**Kick-off: tracked crop harvesting robot**

We pick greenhouse cucumbers as a paid service. Pickers are short every season, so we will build our own tracked robot with a picking arm, 40 a year. Our field technicians will look after it in the aisle with hand tools.

**The crop**
- Fruit up to 0.3 kg on stalks of 4 to 8 mm; an 8 mm stalk takes about 45 N to cut.
- It hangs 0.4 to 0.9 m above the ground and 0.5 to 0.8 m from the aisle's middle. One side is picked per pass.
- One fruit every 15 s on average, for 8 h on a charge.
- Fruit goes into our present crate, 544 x 190 x 88 mm; allow for 10 kg in it.

**The house**
- At most 500 mm wide over everything, and at most 1.0 m high while driving.
- It turns round on a headland 1.3 m wide.
- It passes over hoses and clods 100 mm high in the aisle's middle.
- It drives at 0.2 m/s or more along a white floor line 40 mm wide, and reads the UHF tags at the row ends.
- Warm, damp air up to 35 °C, with dripping leaves. It is not hosed down.
- Two people lift it over thresholds: at most 80 kg empty.

**Safety**
- Emergency stops within reach from one side and from behind, to IEC 60204-1, category 0.
- With the power off, the arm must not drop.

**Service**
- The hand is exchanged in the aisle within five minutes.
- The battery is charged from a household socket through a separate charger.

**Cost**
- At most 12,000 euros a machine in parts and labour, with no more than 5,000 euros of tooling for the whole project.

Processes and suppliers are open. Please come back with a layout and the load cases first.

## Design

**What the aisle and the fruit ask**

The arm must put 0.3 kg at 0.8 m from the aisle's middle, between 0.4 and 0.9 m high. With the shoulder 442 mm above the ground, the farthest fruit is about 0.9 m away. The tracks must turn a machine of 80 kg with 10 kg of crop on the spot. The third load case is a stop with the arm stretched out and loaded.

**Arm in front, crate behind**

The crate is 544 mm long, so it lies lengthwise at the rear, over battery and track driver. The arm stands in front on a stack of three plates, with the controller and the arm's supply between them. A crate laid across would be wider than the aisle allows.

A telescopic boom would need several nested stages to reach 0.8 m from a body under 500 mm wide. A folding arm does it with two plain tubes: 400 mm up to the elbow bracket, then 470 mm from elbow to wrist. The pads sit 170 mm beyond the wrist. Stretched out, they are 1.04 m from the shoulder; folded back over the crate, the arm stands about 865 mm high. Base, shoulder, elbow, wrist pitch and tool roll give five axes.

**Tracks that turn without stalling**

The ground run is 435 mm long and the tracks stand 340 mm apart. With friction of 0.8, each track must pull 883 N x 0.8 x 435 / (4 x 340) = 226 N. On the sprocket's 52.7 mm radius that is 11.9 N m; each gearmotor gives 15 N m continuously.

A sprocket at the rear idler's height, 99 mm, would leave the 80 mm square gearmotor hanging 59 mm above the ground. I raise the sprocket to 230 mm. The price is a chain that wraps only 56 degrees of it, about four teeth, so it must stay tight. Two springs push each rear idler with 560 N apiece. The two chain runs pull back with 0.69 and 0.98 of their tension, so 1,120 / 1.67 leaves about 670 N in the chain, against a peak pull of 25 N m / 52.7 mm = 475 N. That margin shrinks as the chain wears, so the chain must be jacked up again before the idler has followed it by 4 mm.

The track is standard 08B roller chain with rubber blocks. A moulded belt of our own would use up the tooling money.

**Joints that hold when the power goes**

Bus servos carry motor, reducer, encoder and driver in one case, which suits the cost aim better than industrial joint modules. At full reach I estimate 9.4 N m at the shoulder, 4.4 at the elbow and 0.83 at the wrist. The fruit's share at the shoulder is 0.3 x 9.81 x 1.04 = 3.1 N m.

| Joint | Needs, N m | Continuous | Peak |
|---|---|---|---|
| Shoulder, two servos | 9.4 | 4.2 | 20 |
| Elbow | 4.4 | 2.1 | 10 |
| Wrist pitch | 0.83 | 0.82 | 4 |

One shoulder servo would stall at 10.6 N m, which leaves almost nothing for acceleration. Two stand side by side under a milled bridge. Neither shoulder nor elbow can hold full reach on its motors for long, so their servos have power-off brakes of 10 N m each, and so has the base's.

The base turns on a crossed roller bearing, with the servo beside it on a 1:1 gear pair. That leaves the centre open for cables. At 9 N m the teeth press with 9 / 0.024 / cos 20° = 400 N, so the pinion has its own bearing and spares the servo's.

The upper tube is 25 mm square with 1.5 mm walls. At 20 N m its section through the cross holes sees about 22 MPa (20,000 / 893 mm³), and the holes' edges about three times that; 6063-T6 yields at 170.

**One stroke grips and cuts**

A separate cutter would add a servo at the far end of the arm, where each gram counts most. Instead one crank shuts both fingers: foam pads take the stalk, then the blades cross above them. The 5.5 mm crank gains force toward dead centre. I estimate 1.1 to 1.4 N m for an 8 mm stalk, against 4 N m at peak.

**Forty machines, no moulds**

- The frame is mostly sawn 20 mm steel tube, welded. Bars that carry deep threads are solid.
- Plates, covers and forks are laser cut, and folded where they need it. They ask for one sheet thickness per piece and bends with a matching inside radius.
- Shafts, wheels and bearing seats are turned. The upper arm's clamps are milled aluminium.
- Intricate pieces, such as hood, visor and palm, are printed in PA12.
- Chain, gearmotors, servos, battery, computer, camera and switchgear are bought.

**Power, leads and the stop**

A 25.6 V, 40 Ah battery holds 1,024 Wh. At an estimated mean of 100 W that is 10 h. A 12 V trunk and a data pair pass through a 13 mm sleeve in the base joint to a hub on the turntable. From there each servo above the base joint has its own plugged and fused lead. Four run up inside the upper tube, and three go on through the forearm.

Either stop button cuts the coils of the contactor, the brake relay and a self-holding relay. All nine motors lose power and the brakes fall in. Only the start button arms the machine again.

**Building it and getting back in**

The frame is welded and coated, then takes battery, covers and shelves from below upward. The track units follow, because they hide the stays' foot screws. The arm is built outward, with leads threaded before the tube cores go in. In service, a hatch over the track driver and one in each side cover come off with the rack in place. Two screws and one plug free the hand.

**Check against the brief**

The model that follows does not yet have the stronger elbow and shoulder servos, the shelf covers, the wrist brake, the servos' shaft seals and the higher stop buttons that this list asks for. All of them must be in before its release.

- Fruit position: met; 1.04 m of reach for about 0.9 m.
- 0.3 kg payload: met at peak torque, not continuously at full reach.
- 45 N cut on 4 to 8 mm stalks: to be tested.
- 15 s a fruit: missed by the sum at the elbow, and still to be tested. For a 12 s pick at 0.85 m I estimate 2.4 N m rms at the elbow and 4.4 at the shoulder. Over 15 s these fall by √(12/15) to 2.15 and 3.9, so the elbow is still just over its 2.1. The controller rests the arm when a servo reads 65 °C. To keep the pace, the elbow needs a servo rated well above 2.15 N m. The shoulder has under 0.3 N m to spare for that servo's extra weight and the wrist brake's, so its own two need a higher rating as well. The size, mounts and weight of all three have to be worked out together.
- 8 h: to be tested; 10 h at the estimated 100 W.
- Crate with 10 kg: met as a load; behind the lid it bends the rack's rails to about 3 MPa, of 170. But the crate holds only 7.7 litres and is full before that, after at most 25 fruits of 0.3 kg, or 6 minutes. How it is changed at that pace must be agreed.
- Width: met, 440 of 500 mm, over the pivot shaft's ends.
- Driving height: met, about 865 of 1,000 mm.
- Headland: met; it sweeps a circle of about 1.07 m, of 1.3.
- Obstacles: met, 111 mm under the pivot lugs for 100.
- Speed: met; 42 rpm x 330 mm = 0.23 m/s, for 0.2.
- Line and tags: provided for; reading to be tested. The line sensor sees 177 mm of ground.
- Mass: met; 65 kg planned, and the pieces add up to about 69 kg, of 80.
- Warm, damp air: missed at the shelves, and otherwise to be tested. The servos have closed cases but no shaft seals, which must be added, and the electronics under the arm stand open at the front and the sides. Covers must close the shelves there, and the heat behind them has to be worked out first: the base's servo sits there too, and at 65 °C it makes the arm rest.
- Stops: category 0 by circuit, to be proved on the first machine. The side button stands on a plate at the tray's left rail, with its head 207 mm from the robot's middle and about 100 mm clear of the running track. On the side cover it would end at 141 mm, and a hand would have to reach 53 mm across the track, whose blocks run out to 194 mm. The rear head stands 10 mm behind the tray. At 395 and 366 mm above the floor, both buttons miss the 0.6 m that IEC 60204-1 asks for, and must be raised.
- Arm with power off: partly missed. Base, shoulder and elbow hold (at full reach, brakes of 20 N m for 9.4 at the shoulder and 10 for 4.4 at the elbow); how far a moving arm runs on has to be worked out. Wrist and hand go limp on their gearing. Wrist pitch needs a power-off brake too, for well over 0.83 N m; its weight adds to the load on elbow and shoulder. Its room has to be worked out as well, since the fork swings past the back of the servo's case, where the sockets are. Tool roll can do without, as it only turns the hand about its own axis. A supplier for the braked servos is still to be confirmed.
- Hand exchange: to be timed.
- Charging: provided for, through a capped socket with its own 10 A fuse, in over 4 h; the charger is still to be chosen.
- Cost: not costed. Parts and labour must be priced, and the chain's maker asked whether its rubber blocks need a mould, which would count toward the 5,000 euros. Bus servos, standard chain, laser-cut sheet and printed pieces without moulds serve it.

design.py (build123d, millimetres) builds the pieces and their assembly, and ends with product, the parts list, where each made piece names the folder of its shop programs. Its other words: bodies: what moves as one, the first standing still; joins: how the copies of a body hold; joints: a tree, each at 0 in the pose drawn; holds_by: the pair that keeps a setting, or hand, or load; flexible: thin and springy; stops: copies that meet at the end of a range; loops: pins that close a linkage; couples: gears, screws, belts and cables; rolls: how it runs on the floor; springs: their two ends; cables: drawn only; order: each copy with the way it comes from, and how far; show: about six seconds of the product at work; along: threaded on before the wire is fixed; carries: the load of its use; yearly: how many are made in a year; spec: the ratings, loads, sizes and flows of such a product; drives: what moves each axis; tools: tool points with their payload. Part 1 of 6:

FILE: design.py
"""Tracked greenhouse harvesting robot with a five-axis arm and a hand that grips and cuts."""
import math
from functools import cache

from build123d import *


SIDES = (-1, 1)  # left, right
UP, DOWN, FRONT, BACK = (0, 0, 1), (0, 0, -1), (0, -1, 0), (0, 1, 0)
ON, UNDER = (Align.CENTER, Align.CENTER, Align.MIN), (Align.CENTER, Align.CENTER, Align.MAX)
ONWARD = (Align.MIN, Align.CENTER)
LEAD_IN = 0.5  # chamfer of seats and spigots
EDGE = 0.3  # chamfer of other turned edges
SHEET_T = 2
BEND_R = SHEET_T

# ---- Metric fasteners, by thread
PITCH = {2: 0.4, 2.5: 0.45, 3: 0.5, 4: 0.7, 5: 0.8, 6: 1, 8: 1.25, 12: 1.75}  # ISO 261
CLEAR = {2: 2.4, 2.5: 2.9, 3: 3.4, 4: 4.5, 5: 5.5, 6: 6.6, 8: 9}  # ISO 273
SINK = {2: 4.2, 2.5: 5, 3: 6}  # counterbores
CAP_HEAD = {2: (3.8, 1.5), 2.5: (4.5, 2), 3: (5.5, 2.5), 4: (7, 3), 5: (8.5, 4), 6: (10, 5), 8: (13, 6)}  # across, key
BUTTON_HEAD = {3: (5.7, 1.65, 2), 4: (7.6, 2.2, 2.5), 5: (9.5, 2.75, 3), 6: (10.5, 3.3, 4)}  # across, high, key
NUT = {3: (5.5, 2.4, 4), 4: (7, 3.2, 5), 5: (8, 4.7, 6.2), 8: (13, 6.8, 9.2), 12: (18, 10.8, 14.4)}  # flats, hexagon, with insert
CLINCH = {3: (4.2, 6.3, 1.5), 4: (5.4, 7.9, 2), 5: (6.4, 8.7, 2), 6: (8.7, 11, 4)}  # hole, body, high
WASHER = {4: (4.3, 9, 0.8)}  # ISO 7089: bore, outside, thick
WAVE_WASHER = (4.3, 9, 0.5)  # DIN 137 B4
RIVET_HOLE, RIVET_HEAD, RIVET_L, RIVET_THREAD = 6, 7.2, 8.7, 4.5  # blind rivet nut M4 with a small countersunk head, as set
INSERT_D, INSERT_L, INSERT_HOLE = 4, 6, 8  # heat-set insert M3, and the depth of its hole
TAPPING_PILOT = 2.2  # for ST2.9
TAPPING_DEPTH = 10

# ---- Track: ISO 606 08B chain with a rubber block on every outer link
CHAIN_PITCH = 12.7
CHAIN_LINKS = 134
ROLLER_D = 8.51
LINK_H = 11.8
CHAIN_INNER = 7.75  # between the inner plates
CHAIN_MIDDLE = 11.3  # over them
CHAIN_OUTER = 14.5  # over the outer plates
CHAIN_PIN_D, CHAIN_PIN_L = 4.45, 17
TRACK_X = 170
TREAD = 26  # from the pitch line
BLOCK_SEAT = 8  # likewise
CARRIER_T = 1.5  # the steel plate under a block
BLOCK_W = 48
BLOCK_FOOT = 22
BLOCK_TOP = 17
BLOCK_CROWN = 11

# ---- Wheels; places are (y, z)
TEETH = 26
TOOTH_W = 7.2
TOOTH_TIP = 1.5
SPROCKET_D = 111
HUB_D = 36
HUB_L = 16.6
SPROCKET_CAP = (74, 3)  # across, thick
CAP_HOLE, CAP_HOLE_R = 4, 11.5  # in line with the key
SPROCKET_WASHER = (6.4, 18, 1.6)  # ISO 7093
PITCH_R = CHAIN_PITCH / 2 / math.sin(math.pi / TEETH)
ROAD_R = 44  # pitch radius on a road wheel
SPROCKET = (520, 230)
FRONT_IDLER = (0, 140)
REAR_IDLER = (644, 99)  # the chain wraps 56 degrees of the sprocket, four teeth
ROAD_SINK = 0.45  # of the middle wheels: a straight run lies further out than a wrapped one
ROAD_WHEELS = [(95 + 145 * k, ROAD_R + TREAD - ROAD_SINK * (k in (1, 2))) for k in range(4)]
AXLES = [FRONT_IDLER, REAR_IDLER, *ROAD_WHEELS]

# ---- Wheel hubs
WHEEL_BEARING = (12, 17.1, 28, 8)  # 6001: bore, inner ring, outside, width
AXLE_FIT = 11.98
AXLE_TAP = 14
SLEEVE_BORE = 12.2
SLEEVE_D = 16
SLEEVE_L = 12
WHEEL_HUB = SLEEVE_L + 2 * WHEEL_BEARING[3]  # over the bearings
WHEEL_W = 36
WHEEL_MOUTH = 30
WHEEL_SEAT = 27.9  # press fit in acetal; the web between the two bearings keeps the wheel in place as well
WHEEL_WEB = 24
WHEEL_EDGE = 1
WHEEL_GROOVE = CHAIN_PIN_L + 1  # between the treads

# ---- Side plates and chain tensioners
PLATE_T = 4
PLATE_GAP = 52
AXLE_L = PLATE_GAP - 0.3  # short, so that the outer plate clamps the rings and sleeves
PLATE_FRONT = -28
PLATE_LOW = 50
PLATE_TOP = 158
PLATE_R = 12
PLATE_IN = TRACK_X - PLATE_GAP / 2 - PLATE_T  # the faces away from the track
PLATE_OUT = TRACK_X + PLATE_GAP / 2 + PLATE_T
INNER_OUTLINE = [(PLATE_FRONT, PLATE_LOW), (650, PLATE_LOW), (684, 80), (684, PLATE_TOP), (PLATE_FRONT, PLATE_TOP)]
OUTER_OUTLINE = [(PLATE_FRONT, PLATE_LOW), (765, PLATE_LOW), (765, 107), (700, PLATE_TOP), (PLATE_FRONT, PLATE_TOP)]
OUTER_HOLES = [(16, [(209, 132), (248, 132)]), (6, [(103, 140), (329, 145), (540, 146)])]  # size, points
TENSION_TRAVEL = 20  # more than a pair of links asks
TENSION_LEFT = 10  # of that travel, to take up wear
TUG_W = 18  # the tensioner hooks over the plate's front edge
TUG_T = 10
TUG_TAIL = 12
TUG_FOOT = 8
TUG_GAP = TENSION_LEFT
TUG_NOSE = PLATE_FRONT - TUG_GAP - TUG_FOOT
JACK_DROP = 2.8  # its tip bears on the plate's edge
JACK_L = 35  # draws the chain up until the rear idler's sliders stand RECOIL off their stops

# ---- Sprung rear idler, measured from its axle and the plate's inner face
# Two springs keep more tension in the chain than the sprocket's peak pull; the chain is jacked up again as it wears.
# Freshly set, the sliders meet their stops before the chain has slack enough to climb the teeth.
SPRING_WIRE, SPRING_D, SPRING_COILS = 3.5, 18, 13
SPRING_FREE, SPRING_L = 79, 64.5
SPRING_WINDOW = SPRING_D + 2
SPRING_TONGUE = (34, 9.5)  # of the plate, inside the spring, which it keeps from buckling: long, high
TAKE_UP = 11  # so far the slider can follow a wearing chain
RECOIL = 2.5
SLIDER_FRONT, SLIDER_BACK = -24, 12
SLIDER_W = 32
SLIDER_WINDOW = 24
SLIDER_PLAY = 0.25
SLIDER_TOP, SLIDER_LOW = 9, -5
SLIDER_NOSE = -10  # the spring's seat reaches in beside the wheel, up to here
SLIDER_TAP = 9.5

# ---- Tail guards
GUARD_EDGE = [(772, 109), (657, 213)]  # along the flange
GUARD_OUTLINE = [(550, 70), (772, 70), *GUARD_EDGE, (566, PLATE_TOP)]  # its lower part, over the spring
GUARD_FLANGE = 15
GUARD_BOLTS = [(632, 139), (747, 104)]

# ---- Pivot of the track units
PIVOT = (457, 128)
PIVOT_D = 16
PIVOT_HALF = PLATE_OUT - 1
PIVOT_THREAD = 12
PIVOT_STUD = 21
PIVOT_TIP = 1.25
PIVOT_WASHER = (13, 37, 3)  # ISO 7093
PIVOT_FIT = 16.3
PIVOT_HOLE = 16.4
PIVOT_SLEEVE_D = 22
PIVOT_TUBE_WALL = 2.5
LUG_T = 8
PIVOT_LUG_X = PLATE_IN - PLATE_GAP  # the lug's outer face
PIVOT_TUBE_HALF = PIVOT_LUG_X - LUG_T
PIVOT_LUG = (28, 14, 17)  # half its root, half its tip, below the hole

# ---- Track drive, measured from the gear motor's face
MOTOR_W = 80
MOTOR_L = 116
MOTOR_CIRCLE = 94
MOTOR_BOLTS = [(MOTOR_CIRCLE / 2 * math.cos(math.radians(a)), MOTOR_CIRCLE / 2 * math.sin(math.radians(a))) for a in (45, 135, 225, 315)]
MOTOR_TAP = 15
DRIVE_BEARING = (15, 21.4, 35, 11)  # 6202
MOTOR_PILOT = 3
BEARING_FROM = MOTOR_PILOT + 0.2  # the flange seats before the pilot meets the bearing
BEARING_TO = BEARING_FROM + 2 * DRIVE_BEARING[3]
SEAL_D, SEAL_W = 20, 7  # DIN 3760 20 x 35 x 7
HOUSING_D = 108
HOUSING_FLANGE = 14
HOUSING_BOSS = 46
HOUSING_L = 34
HOUSING_WEB = 31
HOUSING_SEAT = 35.01  # H7
MOTOR_X = PLATE_IN - PLATE_T - HOUSING_FLANGE
SPROCKET_FACE = TRACK_X + TOOTH_W / 2 - MOTOR_X
HUB_FROM = SPROCKET_FACE - HUB_L
SHAFT_D = HUB_BORE = 15
SHAFT_FIT = 14.99
SHAFT_SEAT = 15.01  # m5
SHAFT_TAIL = 26
SHAFT_END = SPROCKET_FACE - 0.4
SHAFT_TAP = 12
CLIP_GROOVE, CLIP_T, CLIP_SLOT = 14.3, 1, 1.1  # DIN 471 15 x 1
KEY_W, KEY_L, KEY_SUNK, KEYWAY_TO = 5, 14, 3, 9.8  # DIN 6885 A 5 x 5
KEYS = (-SHAFT_TAIL / 2, HUB_FROM + HUB_L / 2)
TOWER_OUTLINE = [(476, 110), (604, 110), (604, 165), (574, 288), (464, 288), (464, 175), (476, 160)]
TOWER_BOLTS = [(y, z) for y in (492, 588) for z in (122, 146)]

# ---- Frame of welded tube
TUBE = 20
TUBE_WALL = 2
TUBE_R = 3
RAIL_X = 90
RAIL_Z = 173
RAIL_L = 715
RAIL_TOP, RAIL_LOW = RAIL_Z + TUBE / 2, RAIL_Z - TUBE / 2
FRAME_HALF = RAIL_X + TUBE / 2
BEARER_YS = (-10, 160)
POST_X = 120
POST_Y = 185
POST_LOW = 120
POST_TOP = 432
TIE_Z = 355
PILLAR_TAP, HOOD_TAP = 10, 8  # in the solid bearers
HOOP_D = 19
HOOP_WALL = 1.6
HOOP_R = 38
HOOP_Z = 372
HOOP_KNEE = 545
HOOP_END = 785
SLOPE = 50  # of the hoop and the lid, degrees
HOOP_LOW = RAIL_TOP + HOOP_D / 2
HOOP_FOOT = HOOP_KNEE + (HOOP_Z - HOOP_LOW) / math.tan(math.radians(SLOPE))
HOOP_SIDE = [(POST_Y + TUBE / 2, HOOP_Z), (HOOP_KNEE, HOOP_Z), (HOOP_FOOT, HOOP_LOW), (HOOP_END, HOOP_LOW)]

# ---- Struts that prop the frame on the track units
STRUT_X = 123
STRUT_TOP = (160, 386)
STRUT_LOW = (25, 255)
STRUT_L = math.dist(STRUT_TOP, STRUT_LOW)
STRUT_D = 22
STRUT_BODY = 115
STRUT_ROD = 10
STRUT_EYE = 10  # wide
STRUT_NECK = 16
STRUT_BOLT = 8
STRUT_HOLE = 8.2
STRUT_LUG_R = 12
STRUT_SPACER = PLATE_IN - PLATE_T - STRUT_X - STRUT_EYE / 2
EAR_OUTLINE = [(24, 112), (86, 112), (86, 160), (38, 268), (12, 268), (12, 175), (24, 160)]
EAR_BOLTS = [(40, 122), (40, 146), (72, 134)]

# ---- Shelves
SHELF_HALF = 98
SHELF_FRONT = -22
SHELF_BACK = 172
SHELF_R = 4
LOW_SHELF_T = 4
SHELF_T = 5
LOW_PILLAR = 50
HIGH_PILLAR = 95
PILLAR_X = 89
PILLAR_AF = 8
PILLAR_STUD = 12
PILLARS = [(s * PILLAR_X, y) for s in SIDES for y in BEARER_YS]
LOW_SHELF = RAIL_TOP + TUBE + LOW_SHELF_T  # the top faces
MID_SHELF = LOW_SHELF + LOW_PILLAR + SHELF_T
DECK = MID_SHELF + HIGH_PILLAR + SHELF_T
STAY_T = 8
STAY_W = 12
STAY_Y = 10
STAY_TAP = 9
STAY_LOW = RAIL_LOW + 2
STAY_L = DECK - SHELF_T - STAY_LOW
DECK_HALF = FRAME_HALF + STAY_T + 3
DECK_EAR = (-10, 22)  # from y to y
BELLY_T = 3
BELLY_BOLT_YS = (30, 150)
SHELF_WAYS = [(68, 50), (-2, 152)]  # cable holes
LOW_SHELF_WAY = (-55, 120)
DECK_WAY = (-30, 150)  # for the leads of the camera head
WAY_D = 22  # each with a grommet

# ---- Body
FLOOR_FRONT = 196
FLOOR_BACK = 700
FLOOR = RAIL_TOP + SHEET_T
BATTERY = (156, 226, 165)
BATTERY_Y = 328
BATTERY_POSTS = (45, 8, 115)  # to each side, long, high
POST_D = 14
BOOT_D, BOOT_L, BOOT_WAY = 20, 20, 6  # over the plus post
BOOT_BORE = 13.6  # stretched by 3 per cent
STRAP_W = 30
STRAP_LEG = BATTERY[1] / 2 + 1  # from its middle to the inside of a leg
STRAP_BOLT, STRAP_END = STRAP_LEG + 10, STRAP_LEG + 17
STRAP_BOLTS = [(0, BATTERY_Y + s * STRAP_BOLT) for s in SIDES]  # midway between the posts, 23 from each
CUSHION = (STRAP_W, 120, 6)
STRAP_TOP = BATTERY[2] + CUSHION[2] - 2  # its underside squeezes the cushion by a third
STOP_BUSH_D, STOP_BUSH_H = 19, 10  # beside the battery, before the crate, and under the tail guards and the side stop
FLOOR_BOLT_YS = (225, 425, 685)
LANE_X = 89  # the cables run between battery and cover
CLIP_Y = 330
CLIPS = [(-1, 243), (-1, 255), (-1, 300), (1, 236), (1, 290), (1, 300), (1, 345)]  # side, z
COVER_BOLT_YS = (240, 400, 660)
COVER_FRONT = 201
COVER_TOP = 380
COVER_FLANGE = 20  # the battery lifts out between them
MOTOR_NOTCH = MOTOR_W + 4  # open below, so that a cover lifts off over its gearmotor
COVER_FLANGE_YS = (205, 541)
LID_FRONT = 197
LID_LIP = 18
LID_KNEE = 546
LID = COVER_TOP + SHEET_T
LID_HALF = FRAME_HALF + SHEET_T
LID_STUB = 25  # down the slope, over the hatch's tongue
LID_BOLT_Y = 225
HATCH_TONGUE = (96, 14)  # half its width, and where it begins down the slope
HATCH_END = 682
HATCH_BOLTS = [(s * 70, 672) for s in SIDES]
SIDE_WINDOW = (80, 35)  # to the battery's posts
SIDE_WINDOW_AT = (438, 331)

# ---- Side hatches, console and stop buttons
SIDE_HATCH_YS, SIDE_HATCH_ZS = (224, 498), (305, 358)
SIDE_HATCH_BOLTS = [(y, 340) for y in (234, 488)]
CONSOLE_FRONT, CONSOLE_BACK = 652, 712
CONSOLE_TOP = 257
CONSOLE_RELIEF = 3  # between two bends
CONSOLE_VENTS = [(4, (682, 228)), (7, (692, 213))]  # size, place; the larger stands clear of the cheek's edge
FOOT_BOLT_X = 92
PANEL_Z = 226
SWITCH_X, FUSE_XS, SOCKET_X, START_X = 64, (22, -8), -40, -72  # main fuse, then charging fuse
PANEL_HOLE = 22.3  # IEC 60947-5-1
BARREL_D, BARREL_HOLE = 16, 16.2  # fuse holders, charging socket and start button
GROMMET_AT = (0, 694)
GROMMET_HOLE = 16
STOP_TRAVEL = 5
STATION = (68, 68, 53)  # the box of each stop
STATION_LEADS = (15, -15)  # the rear one's sockets: from the controller, and on to the side stop
STATION_AT = (755, 366)  # its head stands 10 proud of the tray
STATION_BOLTS = [(x * 20, y * 27) for x in SIDES for y in SIDES]
STOP_BRACKET_HALF, STOP_BRACKET_FLANGE = 98, 30
STOP_BRACKET_BOLTS = [(s * 88, STATION_AT[0] - 18) for s in SIDES]

# ---- Rack and crate
RACK = 25
RACK_WALL = 2
RACK_FRONT = 265
RACK_L = 450
RACK_X = LID_HALF - RACK / 2
RACK_BOLT_YS = (275, 520)
RACK_SPACER_D = 10  # takes the screw's load through the tube
RACK_HOLE = RACK_SPACER_D + 0.5  # spacers and ties pass it once the rail is powder coated
RACK_TIE_YS = (287, 424, 577, 693)
RACK_TIE_HALF = LID_HALF - RACK_WALL  # it passes the inner wall of each rail
RACK_TIE_TAP = 12
STOP_TIE_YS = RACK_TIE_YS[2:]  # on the left, these two carry the side stop
STOP_AT = (sum(STOP_TIE_YS) / 2, LID + RACK / 2)
STOP_PLATE_T = 3
STOP_X = LID_HALF + STOP_BUSH_H + STOP_PLATE_T  # so its head stands out past the track's outer plate
TRAY = LID + RACK + SHEET_T
TRAY_HALF = FRAME_HALF + 1  # to the middle of its lips
TRAY_BACK = 836
TRAY_LIP = 16
TRAY_APRON = 24
TRAY_RELIEF = 6  # between a lip and its neighbour
CRATE = (190, 544, 88)
CRATE_Y = 558
CRATE_WALL = 2.5
CRATE_FOOT = 4
CRATE_BAY = 156  # from rib to rib
CRATE_MESH = 18

# ---- Electrics: size, middle and screw holes of each unit
CONVERTER, CONVERTER_AT, CONVERTER_BOLTS = (58, 100, 62), (-46, 80), [(0, -57), (0, 57)]
FUSE_BLOCK, FUSE_BLOCK_AT, FUSE_BLOCK_BOLTS = (22, 50, 24), (-1, 20), [(0, -31), (0, 31)]
CONTACTOR, CONTACTOR_AT, CONTACTOR_BOLTS = (40, 40, 48), (52, 112), [(0, -27), (0, 27)]
CONTACTOR_LUGS = {"track in": (7, -11), "track out": (7, 11), "arm in": (-7, -11), "arm out": (-7, 11), "coil +": (-13, 0), "coil -": (13, 0)}
HUB, HUB_AT, HUB_BOLTS = (28, 36, 14), (2, 104), [(0, -24), (0, 24)]
RELAY, RELAY_AT, RELAY_BOLTS = (28, 24, 28), (-50, 157), [(-20, 0), (20, 0)]
RELAY_LUGS = {"break": (-9, -7), "make": (0, -7), "common": (9, -7), "coil +": (1, 7), "coil -": (9, 7)}
DRIVER, DRIVER_AT, DRIVER_BOLTS = (130, 84, 30), (0, 622), [(x, y) for x in (-71, 71) for y in (-30, 30)]
ARM_HUB, ARM_HUB_AT, ARM_HUB_BOLTS = (76, 22, 10), (0, -27), [(-33, 0), (33, 0)]  # on the turntable
HUB_SOCKET = (12, 6, 8)
HUB_PITCH = (14, 10)
COMPUTER, COMPUTER_AT, COMPUTER_BOLTS = (120, 90, 50), (15, 495), [(x, y) for x in (-45, 45) for y in (-30, 30)]
READER, READER_AT, READER_BOLTS = (60, 80, 14), (0, 70), [(0, -28), (0, 28)]
UNIT_FOOT = 3
UNIT_TAP = 8

# ---- Controller and line sensor
BOARD_T = 1.6
BOARD = (84, 110)
BOARD_AT = (10, 62)
BOARD_LIFT = 10
BOARD_HOLE = 3.2
BOARD_BOLTS = [(x * (BOARD[0] / 2 - 5), y * (BOARD[1] / 2 - 5)) for x in SIDES for y in SIDES]
PORTS = {"power": (33, 39), "stop": (33, 24), "coil": (33, 9), "lamps": (33, -4), "bus": (33, -17), "start": (33, -30),
         "drive": (8, 48), "line": (0, -48), "tag": (-35, -30), "usb": (-22, 40)}  # the controller's sockets
PORT_PITCH, POWER_PITCH = 2.5, 3.96  # JST XH and XA, JST VH
HOOD = (94, 34, 42)
HOOD_WALL = 2.5
HOOD_BOLT_XS = [s * (55 + 14 * k) for s in SIDES for k in range(3)]
HOOD_EAR = 90  # to its end
HOOD_RIB, HOOD_RIB_X = (3, 1.5, 18), 10
HOOD_TIE_Z = 35  # the screw that anchors the tie of its lead
HOOD_TRAVEL = 6
SKID_X = 31
SKID_W = 8
SKID_L = 15
SKID_HOLE = 3.5
SENSOR_BOARD = (86, 26)
SENSOR_BOLTS = [(-38, 0), (38, 0)]
SENSOR_Z = 24
SENSOR_PLUG = (22, 7)
SENSOR_WAY = (21, 8)  # passes the plug
# A row of 128 pixels, 8.1 long, behind a lens of 8: from 175 up it sees 177 of ground, and the guide line, 40 wide, covers 29 pixels.
LENS_BASE, LENS_D, LENS_L = (17, 17, 7), 14, 19  # M12 board lens in its holder
LENS_BOLTS = [(-10, 0), (10, 0)]
LENS_HOLE, LENS_TAP = 2.2, 5
BOSS_D = 8  # printed bosses

# ---- Camera head
MAST_D = 10
MAST_FOOT_D = 16
MAST_STEP = 520
MAST_LOW = TIE_Z + TUBE / 2
MAST_TOP = 630
MAST_TAP, MAST_FOOT_TAP = 14, 18
MAST_COLLAR, MAST_CONE = 8, 6  # under the head, as wide as the foot
MAST_HOLE = 8.4  # ISO 273, fine
# Two dowels at each end of the mast set the camera's heading to 0.2 degrees. The front one enters a reamed hole; the rear one enters a slot that runs out
# from the screw's hole, and takes up what their distance strays.
MAST_DOWELS = [(0, s * 6) for s in SIDES]
MAST_DOWEL, MAST_DOWEL_SLIP, MAST_DOWEL_SUNK = 2, 2.02, 4.5  # ISO 2338
MAST_SLOT_END = MAST_DOWELS[1][1] + 0.3  # the centre of its round end
MAST_SLOT_DEPTH = 4  # in the top tie
MAST_DOWEL_PILOT = (1.8, MAST_DOWEL_SUNK + 1)  # drilled ahead of the reamer in the top tie: across, deep
HEAD_T = 4
HEAD_OUTLINE = [(-12, -12), (8, -32), (80, -32), (80, 32), (8, 32), (-12, 12)]
CAMERA = (25, 90, 25)
CAMERA_X = HEAD_OUTLINE[2][0] - CAMERA[0] / 2  # its face is flush with the plate's edge, and nothing lies in its view
CAMERA_GLASS = (84, 19)
CAMERA_PLUG = (11, 22, 7)
REST_FROM, REST_H, REST_R = 13, 20, 4  # behind the camera
REST_WELL, REST_FLOOR = 7, 3  # for the visor's screws
CAMERA_BOLT_Y = 22.5
VISOR = [(10, 0), (10, -14), (78, -38), (78, 0)]  # x, z
VISOR_HALF = 30
VISOR_WALL = 2.5
VISOR_BOLTS = [(45, -20), (45, 20)]
VISOR_BOSS_L = 24.5
VISOR_WAY, VISOR_WAY_D = (20, -7), 9
LAMP_D, LAMP_L, LAMP_BEZEL = 16, 12, 24
LAMP_Y, LAMP_Z = 14, -17

# ---- Bus servos: width, height, depth, axis from the top, horn, its boss, screws and their circle, side and bottom holes, sockets
BIG = dict(w=33.5, h=58.5, d=44, top=13.75, horn=26, boss=8, m=2.5, circle=22, rows=(-8, -40), side=12, bottom=(10, 8), socket=-30)
SMALL = dict(w=28.5, h=46.5, d=34, top=11.25, horn=20.5, boss=6, m=2, circle=16, rows=(-4, -28), side=6, bottom=(8, 6), socket=-28)
HORN_OUT = 2
HORN_T = 5
SERVO_TAP = 4
CASE_SCREW_D, CASE_SCREW_IN = 3.6, 3.5  # the sunk heads in a case's corners
BRAKE_D, BRAKE_H, BRAKE_Y = 24, 6.5, -30  # a large servo's brake stands out behind its motor
FORK_PLAY = 0.1  # at each printed cheek, which its screws draw in
BOSS_PLAY = 0.2  # in the slot by which a fork slides onto the horn's boss
BIG_TAIL, SMALL_TAIL = BIG["h"] - BIG["top"], SMALL["h"] - SMALL["top"]
BIG_HORN, SMALL_HORN = BIG["d"] / 2 + HORN_OUT, SMALL["d"] / 2 + HORN_OUT

# ---- Base joint
BASE_Y = 40
SEAT_D = 84
SEAT_H = 16
TABLE_HUB = 4
TABLE_T = 8
TABLE_HALF = 55
TABLE_FRONT = -42
TABLE_BACK = 58
TABLE_CORNER = 16
FOOT_T = 5
FOOT_FRONT = -12
FOOT_BOLTS = [(s * 32, y) for s in SIDES for y in (-2, 49)]
TIE_PLATE = (96, 16)  # across the shoulder servos' backs

# ---- Bearing and gears of the base joint
RING = (20, 70, 12)  # crossed roller bearing: bore, outside, high
RING_PITCH = 41.5
RING_IN_CIRCLE = 28
RING_OUT_CIRCLE = 57
RING_BOLTS = 6
RING_SINK = 3.3
SEAT_FLOOR = 6
SEAT_FIT = 70.02  # H7
SEAT_RELIEF = 48
SEAT_STEP = 1.5  # clear of the inner ring
SEAT_BORE = 40
SEAT_PILOT = 50
SEAT_PILOT_L = 3
RING_Z = DECK + SEAT_FLOOR
TABLE_Z = RING_Z + RING[2] + TABLE_HUB + TABLE_T  # its top face
TABLE_SINK = 3.5
SPIGOT_D = 19.97
SPIGOT_L = 4
SPINDLE_D = 36
SPINDLE_BORE = 16
LINER_BORE = 13  # passes an XT30 plug, 11.4 across its corners
LINER_FLANGE = 19
LINER_LIP = 2
MODULE = 1.5
GEAR_TEETH = 32
GEAR_W = 10
BACKLASH = 0.03  # off each gear: 2.6 at full reach, which the controller takes up by closing in from one side
GEAR_Z = DECK - SHELF_T - 3 - GEAR_W
GEAR_SINK = 4.5
MESH = -53  # the pinion's bearing from the base axis, degrees
PINION_AT = (MODULE * GEAR_TEETH * math.cos(math.radians(MESH)), BASE_Y + MODULE * GEAR_TEETH * math.sin(math.radians(MESH)))
PINION_SINK = 4
PINION_RECESS = 1
PINION_SEAT = BIG["horn"] + 0.05
PINION_BORE = 11
PINION_BEARING = (6, 8.2, 13, 5)  # 686, static 440 N: it takes the tooth force, 400 N at peak, off the servo
PINION_FIT = 12.99  # the outer ring turns under the load and is pressed in
PIN_JOURNAL = 5.99  # g6: the inner ring slides on, with a millimetre of room under the collar, so that no force goes along the two bearings
PIN_COLLAR, PIN_COLLAR_H = 14, 2
PIN_HOLE, PIN_FIT = 10, 10.04
DECK_BORE = SEAT_PILOT + 0.03  # bored with the pin's hole in one set-up: the two set the mesh
BASE_SERVO_Z = GEAR_Z + PINION_RECESS - BIG_HORN
HANGER_T = 3
HANGER_L = 52
HANGER_H = 38
HANGER_NECK = 24
HANGER_FOOT = 62
HANGER_BOLTS = [(x, y) for x in (32, 54) for y in (31, 45)]  # their clearance lets the servo line up with the pinion's bearing

# ---- Shoulder and upper arm, measured from the shoulder's axis
SHOULDER_X = 29
SHOULDER_Y = 24
SHOULDER_Z = TABLE_Z + FOOT_T + BIG_TAIL
UPPER_L = 400
LINK = 25  # square tube
LINK_WALL = 1.5
LINK_R = 1.5
LINK_FIT = 25.4
FORE_WALL = 1
CORE_W, FORE_CORE_W = (LINK - 2 * wall - 0.2 for wall in (LINK_WALL, FORE_WALL))  # a core takes the cross screws' load through the tube
CLEVIS_W = 30
CLEVIS_TOP = 29
CLEVIS_WINDOW, CLEVIS_WINDOW_Z = (18, 5), 18
CLEVIS_BOLTS = [(x, y) for x in (-10, 16) for y in (-9, 9)]  # one pair close to the horn's cheek
BRIDGE_BOLTS = [(s * (SHOULDER_X + x), y) for s in SIDES for x, y in CLEVIS_BOLTS]
BRIDGE_HALF = 55
BRIDGE_W = 46
BRIDGE_LOW = 18
BRIDGE_TOP = 52
BRIDGE_EDGE = 2
BRIDGE_GROOVE = 35
BRIDGE_WAY = 16
BRIDGE_TAP = 5.5  # M3 for lead clamps, in its back and its ends
BRIDGE_BACK_TAPS = [(s * 4, z) for z in (24, 45) for s in SIDES]  # between the cuff's screws
BRIDGE_END_TAPS = [(s * 13, 32.5) for s in SIDES]
POCKET, POCKET_X, POCKET_FLOOR, POCKET_R = (35, 32), 33, 36, 5.5
NOTCH_W = 12
NOTCH_TOP = 40
CUFF_W = 30
CUFF_L = 52
CUFF_R = 3
CUFF_BOLTS = [(x, y) for x in (-9, 9) for y in (-18, 18)]
CUFF_TAP = 9.5
CUFF_PINS = (72, 94)
CUFF_SLIT = 1  # between the halves
CUFF_SINK, CUFF_POCKET = 6, (11, 7.3)  # deep; long, wide
CUFF_CORE = (8, 48)  # thick, long
CORE_ARCH = (15, 15)  # the leads' way in

# ---- Elbow, measured from the upper tube's end
ELBOW_PLATE = 6
ELBOW_HALF = 16
ELBOW_Y = LINK / 2 + ELBOW_PLATE + BIG_TAIL
ELBOW_FIT = LINK + 0.2  # takes the widest tube, and the cross screws draw the cheeks in
ELBOW_SLOPE = 15  # of the gusset, degrees
ELBOW_TIP = 4
ELBOW_FRONT = -9
ELBOW_REACH = 51  # of the gusset
ELBOW_HIGH = 16
ELBOW_PINS = (-10, -24)
GUSSET_SCREW, GUSSET_TAP = (19, -23), 6.5  # on each side, for the ties of the leads
CAP_T = 4
CAP_HALF = 21
CAP_PLUG = 8
CAP_SHIELD = 2
CAP_WAY = 18
CAP_CORE = (9, 30)  # thick, long

# ---- Forearm from the elbow's axis, wrist from its own
FORE_L = 470
WALL_T = 3
SOCKET = 31
WINDOW = 18  # where the leads leave the tube's socket
SOCKET_FOOT = 19  # half its width on the fork
SOCKET_WINDOW = 12
SOCKET_BOLTS = [(x * 13, y * 10) for x in SIDES for y in SIDES]
FORK_SEAT = 44
FORK_END = 88
FORK_PINS = (53, 66, 79)
FITTING_SEAT = -52
FITTING_END = -96
FITTING_PINS = [FITTING_SEAT + FORK_SEAT - z for z in FORK_PINS]
FORE_CORE = (7, 40)  # thick, long
WRIST_TOP = 43  # of the fork
WRIST_BOSS = 24
WRIST_WINDOW, WRIST_WINDOW_Z = (10, 12), 24
CRADLE_HALF = 14  # of its web, which leaves the roll servo's sockets free
CRADLE_BOLTS = [(x * 9, y * 6.5) for x in SIDES for y in SIDES]
CRADLE_H = 12  # over and under the roll servo's middle
ROLL_Z = WRIST_TOP + 3 * SHEET_T + SMALL["d"] / 2

# ---- Hand, measured along the tool from the wrist's axis
FLANGE_Z = ROLL_Z + SMALL_HORN
FLANGE_D = 36
FLANGE_T = 7
FLANGE_SINK = 4
FLANGE_BORE = SMALL["boss"]
FLANGE_TAP = 7.5  # tool face: two radial M3 in the rim, pilot 6, dowel 3
EAR_W, EAR_T = 12, 4
DOWEL_R = 14
DOWEL_D, DOWEL_L, DOWEL_FIT = 3, 8, 2.97  # ISO 2338
PALM_Z = FLANGE_Z + FLANGE_T
PALM_T = 5
PALM_HALF = 27
GRIP_Z = PALM_Z + PALM_T + SMALL_TAIL  # the grip servo's axis
GRIP_X, FINGER_Z = 20, GRIP_Z + 2  # the fingers' pivots
# A crank on the grip servo draws both fingers shut by their slotted arms, and gains force as it nears dead centre. With friction, 45 N on a stalk of 8
# asks 1.1 N m in the middle of the edges and 1.4 at their tips. The controller limits the servo's current, by the crank's angle, to 70 N.
CRANK_D, CRANK_T = 22, 3.5
CRANK_SINK, CRANK_RECESS = 2, 2.2  # for the screws' heads; for the horn's boss
CRANK_R = 5.5
CRANK_RESERVE = 25  # degrees short of dead centre with the jaws shut: 2.6 more at the tips, for what palm, slots and servo stray
OPENING = 180 - CRANK_RESERVE  # of the crank: 30 degrees a finger, and 54 between the blades' tips
CRANK_PIN, CRANK_PIN_TAP = 4.95, 6
CRANK_ROLLER = (5, 7.95, 3.7)  # bore, outside, long; one for each finger
CRANK_PIN_L = 2 * CRANK_ROLLER[2] + 0.2
SLOT_W, SLOT_WALL = 8, 3
SLOT_FROM, SLOT_TO = 12.5, 25  # from the finger's pivot; the crank can turn all round
SLOT_Y = GRIP_Z - FINGER_Z - CRANK_R * math.cos(math.radians(CRANK_RESERVE))
FINGER_T, FINGER_GAP = 3, 0.5  # of an arm; over the crank, and between the arms
FINGER_HUB = 12
FINGER_HEEL = [(8, SLOT_Y - SLOT_W / 2 - SLOT_WALL), (-7, -4), (-7, 3)]  # the outline round the hub
JAW_X, JAW_HALF = 8, 4
JAW_FROM, JAW_TO = 20, 52
JAW_TIP = 3
SHEAR = 31  # from the servo's middle to the plane in which the blades slide on each other
JAW_LOW = SHEAR - 12  # so that a fruit on a short stalk hangs clear
# Firm closed-cell food-grade foam, 0.2 MPa at a quarter. A stalk of 4 is pressed with 9 N and held with 11 N at a friction of 0.6, against 3 N of fruit.
PAD_L, PAD_T, PAD_H = 28, 8.25, 10  # along the jaw; mean thickness, 0.25 more than its room; sheet
PAD_RIB, PAD_PITCH = 1.25, 8  # the ribs of the two pads interleave by 3
PAD_Z, PAD_Y = 36, JAW_LOW + PAD_H / 2
TOOL_Z = FINGER_Z + PAD_Z
BLADE_T = 1
BLADE_EDGE = [(13.5, PAD_Z - PAD_L / 2), (12.7, PAD_Z + PAD_L / 2)]  # the edges cross from heel to tip, after the pads have the stalk
BLADE_TONGUE = [(10, 11), (27, 11), (27, 14.5)]  # blunt; the two overlap at every opening
BLADE_ANGLE = 25
BLADE_HOLES = [(0, PAD_Z + y) for y in (-8, 8)]
BLADE_TAP = 6.5
# Each finger's shaft runs in two bushes, 36 over their ends, and a wave washer draws it in with about 20 N: the first finger onto its bush,
# and the second one's blade onto the first one's.
FINGER_BORE = 6
FINGER_JOURNAL, FINGER_SEAT = 5.97, 6.03
FINGER_HEAD, FINGER_HEAD_T, FINGER_SINK = 8, 2, 9  # the shaft's head: across, thick, its room in the second finger
FINGER_STUD = 9
BUSH_D, BUSH_FIT, BUSH_L = 8, 8.08, 7
BUSH_HEAD, BUSH_T = 11, 1
BUSH_Y = SMALL["d"] / 2 + BUSH_T  # the flanges' outer faces
FINGER_HEAD_Y = SMALL_HORN + CRANK_T + FINGER_GAP + FINGER_T  # on top of the first finger's arm
FINGER_SEAT_L = FINGER_HEAD_Y - JAW_LOW
JOURNAL_L = JAW_LOW + BUSH_Y - 0.5
WAVE_SET = 0.2  # the wave washer is drawn so far into its nut

# ---- Pose, degrees
YAW = 5
LEAN = 8
FOLD = 121
TILT = FOLD - LEAN - 90


# ======== Placing
def facing(at, way, along=None):
    """A place whose z points along way: a screw's head lies on that side."""
    return Location(Plane(origin=at, z_dir=way, x_dir=along))


def outward(side, x, yz, along=BACK):
    """A place at x from the middle on that side, facing away from the middle."""
    return facing((side * x, *yz), (side, 0, 0), along)


def inward(side, x, yz):
    return facing((side * x, *yz), (-side, 0, 0), BACK)


def upright(side, x, thickness=0):
    """A piece drawn in y and z, whose inner face stands at x from the middle."""
    return Location(Plane.YZ.offset(x if side > 0 else -x - thickness))


def circle(diameter, count, first=0):
    angles = [math.radians(first + 360 * k / count) for k in range(count)]
    return [(diameter / 2 * math.cos(a), diameter / 2 * math.sin(a)) for a in angles]


def about(middle, points):
    return [(middle[0] + x, middle[1] + y) for x, y in points]


def spot(place, at=(0, 0, 0)):
    return (place * Pos(at)).position


def way(place, direction=UP):
    return spot(place, direction) - place.position


def servo_place(at, horn, top):
    return facing(at, horn, Vector(top).cross(Vector(horn)))


def horn_bolts(servo, face=1):
    return circle(servo["circle"], 8 if face > 0 else 4, 45)


def horn_seats(servo, grip, faces=(1,)):
    """Screw seats on a part, grip thick, that lies on the horn (1) or the idler (-1)."""
    return [facing((x, y, f * (servo["d"] / 2 + HORN_OUT + grip)), (0, 0, f)) for f in faces for x, y in horn_bolts(servo, f)]


def fork_seats(servo):
    """On both cheeks of a folded fork, but for the one that its slot takes."""
    return [seat for seat in horn_seats(servo, SHEET_T, SIDES) if seat.position.Y > 1 - servo["circle"] / 2]


def socket(servo, side):
    """One of two keyed sockets: on a large servo's flank, or on a small one's back."""
    if servo is BIG:
        return facing((side * servo["w"] / 2, servo["socket"], 0), (side, 0, 0), UP)
    return facing((side * 6.5, servo["socket"], -servo["d"] / 2), DOWN, (1, 0, 0))


def slope_y(z, below):
    """Where a plane so far below the middle of the lid's slope has that height."""
    return LID_KNEE + (LID - SHEET_T / 2 - z) / math.tan(math.radians(SLOPE)) - below / math.sin(math.radians(SLOPE))


def on_console(x, side=1):
    """A place on the console's rear face, looking out (1) or in (-1)."""
    return facing((x, CONSOLE_BACK, PANEL_Z), (0, side, 0), (1, 0, 0))


def side_seats(servo, grip, faces=SIDES):
    return [facing((f * (servo["w"] / 2 + grip), y, z * servo["side"]), (f, 0, 0)) for f in faces for y in servo["rows"] for z in SIDES]


def bottom_seats(servo, grip):
    return [facing((x * servo["bottom"][0], servo["top"] - servo["h"] - grip, z * servo["bottom"][1]), FRONT) for x in SIDES for z in SIDES]


def within(place, seats):
    return [place * seat for seat in seats]


BASE = Pos(0, BASE_Y, 0) * Rot(0, 0, YAW)
UPPER = BASE * Pos(0, SHOULDER_Y, SHOULDER_Z) * Rot(LEAN, 0, 0)
ELBOW = UPPER * Pos(0, 0, UPPER_L)
FORE = ELBOW * Pos(0, ELBOW_Y, 0) * Rot(-FOLD, 0, 0)
FORE_END = FORE * Pos(0, 0, FORE_L)
WRIST = FORE_END * Rot(TILT, 0, 0)
HAND = WRIST * Rot(0, 0, 180)
PINION = Pos(*PINION_AT, 0) * Rot(0, 0, 2 * MESH + 180 - YAW + 180 / GEAR_TEETH)
RAMP = Pos(0, LID_KNEE, LID - SHEET_T / 2) * Rot(-SLOPE, 0, 0)  # the middle of the lid's sloping sheet
HEAD = Pos(0, POST_Y, MAST_TOP)
SENSOR = Pos(0, -TUBE - HOOD[1] / 2, RAIL_TOP + TUBE - HOOD[2])
STOP = outward(-1, STOP_X, STOP_AT)
REAR_STOP = facing((0, *STATION_AT), BACK, (1, 0, 0))
SENSOR_FACE = SENSOR * facing((0, 0, SENSOR_Z), DOWN, (1, 0, 0))
# each servo in the piece that holds it
BASE_SERVO = servo_place((0, 0, BASE_SERVO_Z), UP, FRONT)
SHOULDER_SERVOS = [servo_place((s * SHOULDER_X, SHOULDER_Y, SHOULDER_Z), (s, 0, 0), UP) for s in SIDES]
ELBOW_SERVO = servo_place((0, ELBOW_Y, 0), (1, 0, 0), BACK)
ACROSS = servo_place((0, 0, 0), (1, 0, 0), UP)
ROLL_SERVO = servo_place((0, 0, ROLL_Z), UP, (1, 0, 0))
GRIP_SERVO = servo_place((0, 0, GRIP_Z), BACK, UP)
GRIP_HORN = GRIP_SERVO * Rot(0, 0, -CRANK_RESERVE)
CRANK_PIN_AT = GRIP_HORN * Pos(0, -CRANK_R, SMALL_HORN + CRANK_T)
# the fingers are drawn with x toward the other finger and y along the tool
FINGERS = [facing((s * GRIP_X, 0, FINGER_Z), (0, s, 0), (-s, 0, 0)) for s in SIDES]
BLADES = [finger * Pos(JAW_X, 0, s * SHEAR) for s, finger in zip(SIDES, FINGERS)]
BLADE_SEATS = [[facing((*at, 0), DOWN) for at in BLADE_HOLES], [Pos(*at, BLADE_T) for at in BLADE_HOLES]]


def chain_pins():
    """The chain's pins in y and z, from the first tooth gap that it enters on the sprocket."""
    wheels = [(Vector(at), r) for at, r in ((SPROCKET, PITCH_R), (FRONT_IDLER, PITCH_R), (ROAD_WHEELS[0], ROAD_R), (ROAD_WHEELS[-1], ROAD_R),
                                            (REAR_IDLER, PITCH_R))]
    pairs = list(zip(wheels, wheels[1:] + wheels[:1]))
    leaves = [math.atan2((b - a).Y, (b - a).X) - math.acos((ra - rb) / (b - a).length) for (a, ra), (b, rb) in pairs]
    pins, ahead = [], 0
    for k, ((a, ra), (b, rb)) in enumerate(pairs):
        step, out = 2 * math.asin(CHAIN_PITCH / 2 / ra), Vector(math.cos(leaves[k]), math.sin(leaves[k]))
        wrap, run = (leaves[k] - leaves[k - 1]) % math.tau / step, b + out * rb - a - out * ra
        while ahead < wrap + run.length / CHAIN_PITCH:
            angle = leaves[k - 1] + ahead * step
            pins.append(a + Vector(math.cos(angle), math.sin(angle)) * ra if ahead < wrap else a + out * ra + run.normalized() * (ahead - wrap) * CHAIN_PITCH)
            ahead += 1
        ahead -= wrap + run.length / CHAIN_PITCH
    return pins[:CHAIN_LINKS]


PINS = chain_pins()
LINKS = [Location((p + q) / 2, (0, 0, math.degrees(math.atan2(q.Y - p.Y, q.X - p.X)))) for p, q in zip(PINS, PINS[1:] + PINS[:1])]
HOUSINGS = [outward(s, MOTOR_X, SPROCKET) for s in SIDES]
DRIVES = [outward(s, MOTOR_X, SPROCKET, (0, PINS[0].X - SPROCKET[0], PINS[0].Y - SPROCKET[1])) for s in SIDES]
STRUTS = [facing((s * STRUT_X, *STRUT_TOP), (0, STRUT_LOW[0] - STRUT_TOP[0], STRUT_LOW[1] - STRUT_TOP[1]), (1, 0, 0)) for s in SIDES]

# Rivet nuts in the frame's tubes and tapped holes in its bars, each in its piece's own coordinates
RAIL_NUTS = {s: [*[Pos(0, y, TUBE / 2) for y in FLOOR_BOLT_YS], *[facing((0, y, -TUBE / 2), DOWN) for y in BELLY_BOLT_YS],
                 *[outward(s, TUBE / 2, (y, 0)) for y in (STAY_Y, *COVER_BOLT_YS)]] for s in SIDES}
REAR_NUTS = [Pos(s * FOOT_BOLT_X, 0, TUBE / 2) for s in SIDES]
BEARER_TAPS = [(5, PILLAR_TAP, [Pos(s * PILLAR_X, 0, TUBE / 2) for s in SIDES]), (4, HOOD_TAP, [facing((x, -TUBE / 2, 0), FRONT) for x in HOOD_BOLT_XS])]
# Clinch nuts in plates
PLATE_BOLTS = TOWER_BOLTS + EAR_BOLTS
FLOOR_UNIT_BOLTS = about(DRIVER_AT, DRIVER_BOLTS)
# Tapped holes in plates: thread, points
LOW_SHELF_TAPS = [(3, about(BOARD_AT, BOARD_BOLTS))]
MID_SHELF_TAPS = [(4, about(CONVERTER_AT, CONVERTER_BOLTS) + about(FUSE_BLOCK_AT, FUSE_BLOCK_BOLTS) + about(HUB_AT, HUB_BOLTS)
                   + about(CONTACTOR_AT, CONTACTOR_BOLTS) + about(RELAY_AT, RELAY_BOLTS))]
DECK_TAPS = [(3, about((0, BASE_Y), circle(RING_OUT_CIRCLE, RING_BOLTS)))]
TABLE_TAPS = [(4, FOOT_BOLTS), (3, about(ARM_HUB_AT, ARM_HUB_BOLTS))]
# Plain holes that are too small for the laser
DECK_HOLES = about(PINION_AT, HANGER_BOLTS) + [(s * (FRAME_HALF + STAY_T / 2), STAY_Y) for s in SIDES]
HEAD_HOLES = VISOR_BOLTS + [(CAMERA_X, s * CAMERA_BOLT_Y) for s in SIDES]
SERVO_FEET = [seat for servo in SHOULDER_SERVOS for seat in within(servo, bottom_seats(BIG, FOOT_T))]
FOOT_HOLES = [(seat.position.X, seat.position.Y) for seat in SERVO_FEET]
TIE_SEATS = [seat for s, servo in zip(SIDES, SHOULDER_SERVOS) for seat in within(servo, side_seats(BIG, SHEET_T, (s,))[2:])]


# ======== Features that many pieces share
def bore(diameter, depth):
    """A hole from each current place down its z."""
    Cylinder(diameter / 2, depth, align=UNDER, mode=Mode.SUBTRACT)


def recess(diameter, height):
    """Room for a screw's head above each current place."""
    Cylinder(diameter / 2, height, align=ON, mode=Mode.SUBTRACT)


def tap(size, depth):
    """A blind thread, with its core hole three pitches deeper."""
    bore(size, depth)
    bore(size - PITCH[size], depth + 3 * PITCH[size])


def block(xs, ys, zs, mode=Mode.ADD):
    with Locations((sum(xs) / 2, sum(ys) / 2, sum(zs) / 2)):
        Box(abs(xs[1] - xs[0]), abs(ys[1] - ys[0]), abs(zs[1] - zs[0]), mode=mode)


def both(half):
    return -half, half


def holes(diameter, points):
    with Locations(*points):
        Circle(diameter / 2, mode=Mode.SUBTRACT)


def rims(part, *wanted):
    """The round edges about z at each (diameter, height)."""
    rounds = part.edges().filter_by(GeomType.CIRCLE)
    return [e for e in rounds for d, z in wanted if abs(2 * e.radius - d) < 1e-4 and (e.arc_center - Vector(0, 0, z)).length < 1e-4]


def outline(corners, radius=0, plane=Plane.XY):
    with BuildSketch(plane) as sketch:
        with BuildLine():
            Polyline(*corners, close=True)
        make_face()
        if radius:
            fillet(sketch.vertices(), radius)
    return sketch.sketch


def steps(*rings):
    """Half the section of a round piece, from rings (bore, outside, from z, to z)."""
    with BuildSketch(Plane.XZ) as sketch:
        for inside, outside, low, high in rings:
            with Locations((inside / 2, low)):
                Rectangle((outside - inside) / 2, high - low, align=(Align.MIN, Align.MIN))
    return sketch.sketch


def box_section(plane, size, wall, radius):
    with BuildSketch(plane) as sketch:
        RectangleRounded(size, size, radius)
        if radius > wall:
            RectangleRounded(size - 2 * wall, size - 2 * wall, radius - wall, mode=Mode.SUBTRACT)
        else:
            Rectangle(size - 2 * wall, size - 2 * wall, mode=Mode.SUBTRACT)
    return sketch.sketch

def bent_section(plane, middle, thickness=SHEET_T):
    """The section of a sheet along its middle line, with an inside radius of one thickness at each corner."""
    points = [Vector(p) for p in middle]
    ways = [(b - a).normalized() for a, b in zip(points, points[1:])]
    with BuildSketch(plane) as sketch:
        with BuildLine():
            for s in SIDES:
                shifts = [Vector(UP).cross(ahead) * s * thickness / 2 for ahead in ways]
                last = points[0] + shifts[0]
                for corner, before, after, old, new in zip(points[1:], ways, ways[1:], shifts, shifts[1:]):
                    turn, tangent = math.copysign(1, before.cross(after).Z), 1.5 * thickness * math.tan(math.radians(before.get_angle(after) / 2))
                    start, end = corner - before * tangent + old, corner + after * tangent + new
                    Line(last, start)
                    RadiusArc(start, end, thickness * (s / 2 - 1.5 * turn))
                    last = end
                Line(last, points[-1] + shifts[-1])
            for end, shift in ((points[0], shifts[0]), (points[-1], shifts[-1])):
                Line(end - shift, end + shift)
        make_face()
    return sketch.sketch


def gear_face(module, teeth, backlash):
    """A 20 degree involute gear with a tooth on +x."""
    pitch, pressure = module * teeth / 2, math.radians(20)
    base, root, tip = pitch * math.cos(pressure), pitch - 1.25 * module, pitch + module

    def flank(radius, side):
        roll = math.acos(min(base / radius, 1))
        half = (math.pi * module / 2 - backlash) / 2 / pitch + math.tan(pressure) - pressure - math.tan(roll) + roll
        return radius * math.cos(half), side * radius * math.sin(half)

    with BuildSketch() as tooth:
        with BuildLine():
            for s in SIDES:
                Line(flank(root - 1, s), flank(base, s))
                ThreePointArc(flank(base, s), flank(pitch, s), flank(tip, s))
            ThreePointArc(flank(tip, -1), (tip, 0), flank(tip, 1))
            Line(flank(root - 1, -1), flank(root - 1, 1))
        make_face()
    with BuildSketch() as gear:
        Circle(root)
        with PolarLocations(0, teeth):
            add(tooth.sketch)
    return gear.sketch


# ======== Standard parts
def shank(size, length):
    Cylinder(size / 2, length, align=UNDER)


def key_socket(top, flats, depth):
    with BuildSketch(Plane.XY.offset(top)) as hexagon:
        RegularPolygon(flats / 2, 6, major_radius=False)
    extrude(hexagon.sketch, amount=-depth, mode=Mode.SUBTRACT)


def hexagon(flats, low=0):
    with BuildSketch(Plane.XY.offset(low)) as sketch:
        RegularPolygon(flats / 2, 6, major_radius=False)
    return sketch.sketch


@cache
def make_cap_screw(size, length):
    across, key = CAP_HEAD[size]
    with BuildPart() as screw:
        Cylinder(across / 2, size, align=ON)
        chamfer(rims(screw, (across, size)), size / 12)
        shank(size, length)
        key_socket(size, key, size / 2)
    return screw.part


@cache
def make_button_screw(size, length):
    across, high, key = BUTTON_HEAD[size]
    with BuildPart() as screw:
        with BuildSketch(Plane.XZ):
            with BuildLine():
                Polyline((0.65 * key, high), (0, high), (0, 0), (across / 2, 0), (across / 2, 0.15 * high))
                RadiusArc((across / 2, 0.15 * high), (0.65 * key, high), -0.6 * across)
            make_face()
        revolve(axis=Axis.Z)
        shank(size, length)
        key_socket(high, key, 0.6 * high)
    return screw.part


@cache
def make_set_screw(size, length):
    with BuildPart() as screw:
        shank(size, length)
        chamfer(rims(screw, (size, -length)), 0.75 * PITCH[size])
        key_socket(0, size / 2, 0.6 * size)
    return screw.part


@cache
def make_tapping_screw(size, length):
    with BuildPart() as screw:
        revolve(outline([(0, -length), (0.3, -length), (size / 2, 2.3 - length), (size / 2, 0), (2.75, 0), (2.75, 1.4), (1.8, 2.4), (0, 2.4)],
                        plane=Plane.XZ), Axis.Z)
        with Locations(Pos(0, 0, 2.4), Pos(0, 0, 2.4) * Rot(0, 0, 90)):
            Box(3, 0.7, 2.4, mode=Mode.SUBTRACT)
    return screw.part


@cache
def make_nut(size, insert=True):
    flats, body, high = NUT[size]
    with BuildPart() as nut:
        extrude(hexagon(flats), amount=body)
        if insert:
            with Locations((0, 0, body)):
                Cone(0.47 * flats, 0.4 * flats, high - body, align=ON)
        Hole(size / 2)
    return nut.part


@cache
def make_ring(inside, outside, high):
    """Washers and the rings of ball bearings."""
    with BuildPart() as ring:
        Cylinder(outside / 2, high, align=ON)
        Hole(inside / 2)
    return ring.part


def make_inner_ring(bearing):
    return make_ring(bearing[0], bearing[1], bearing[3])


def make_outer_ring(bearing):
    return make_ring(bearing[1] + 0.6, bearing[2], bearing[3])


@cache
def make_clinch_nut(size):
    hole, across, high = CLINCH[size]
    with BuildPart() as nut:
        revolve(steps((size, hole, -0.9, 0), (size, across, 0, high)), Axis.Z)
    return nut.part


@cache
def make_rivet_nut():
    """As set: its neck has folded to a collar behind the tube's wall."""
    with BuildPart() as nut:
        revolve(steps((4, RIVET_HOLE, -RIVET_L, 0), (4, 8, -TUBE_WALL - 1, -TUBE_WALL)), Axis.Z)
        Cone(RIVET_HOLE / 2, RIVET_HEAD / 2, (RIVET_HEAD - RIVET_HOLE) / 2, align=UNDER)
        bore(4.7, RIVET_L - RIVET_THREAD)
    return nut.part


@cache
def make_insert():
    with BuildPart() as insert:
        revolve(steps((3, INSERT_D, -INSERT_L, 0)), Axis.Z)
    return insert.part


@cache
def make_dowel(diameter):
    with BuildPart() as dowel:
        Cylinder(diameter / 2, DOWEL_L, align=ON)
        chamfer(dowel.edges().filter_by(GeomType.CIRCLE), diameter / 10)
    return dowel.part


@cache
def make_standoff(size, length, flats, stud):
    undercut = 1.5 * PITCH[size]
    with BuildPart() as standoff:
        Cylinder(0.59 * flats, length, align=ON)
        chamfer(standoff.edges().filter_by(GeomType.CIRCLE), 0.08 * flats)
        extrude(hexagon(flats).rotate(Axis.Z, 30), amount=length, mode=Mode.INTERSECT)
        revolve(steps((0, size - 1.3 * PITCH[size], -undercut, 0), (0, size, -stud, -undercut)), Axis.Z)
        chamfer(rims(standoff, (size, -stud)), 0.6 * PITCH[size])
        with Locations((0, 0, length)):
            bore(size, stud)
    return standoff.part


@cache
def make_key():
    with BuildPart() as key:
        with BuildSketch():
            SlotOverall(KEY_L, KEY_W)
        extrude(amount=KEY_W)
    return key.part


@cache
def make_circlip():
    with BuildPart() as clip:
        with BuildSketch():
            with Locations((0, 0.44)):
                Circle(8.9)
            Rectangle(10.1, 12, align=(Align.CENTER, Align.MAX))  # lugs
            Circle(10.75, mode=Mode.INTERSECT)
            Circle(CLIP_GROOVE / 2, mode=Mode.SUBTRACT)
            Rectangle(3.3, 12, align=(Align.CENTER, Align.MAX), mode=Mode.SUBTRACT)
            holes(1.7, [(s * 3.35, -8.4) for s in SIDES])
        extrude(amount=CLIP_T)
    return clip.part


@cache
def make_shaft_seal():
    outside = DRIVE_BEARING[2]
    with BuildPart() as seal:
        revolve(steps((SEAL_D + 2, outside, SEAL_W - 1.5, SEAL_W), (outside - 3, outside, 0, SEAL_W), (SEAL_D + 2, SEAL_D + 4, 1, SEAL_W),
                      (SEAL_D, SEAL_D + 4, 1.5, 2.5)), Axis.Z)
    return seal.part


@cache
def make_tube_plug():
    with BuildPart() as plug:
        with BuildSketch():
            RectangleRounded(TUBE, TUBE, TUBE_R)
        extrude(amount=3)
        chamfer(plug.faces().sort_by(Axis.Z)[-1].edges(), 1)
        extrude(box_section(Plane.XY, TUBE - 2 * TUBE_WALL + 0.08, 1.5, TUBE_R - TUBE_WALL), amount=-7)
    return plug.part
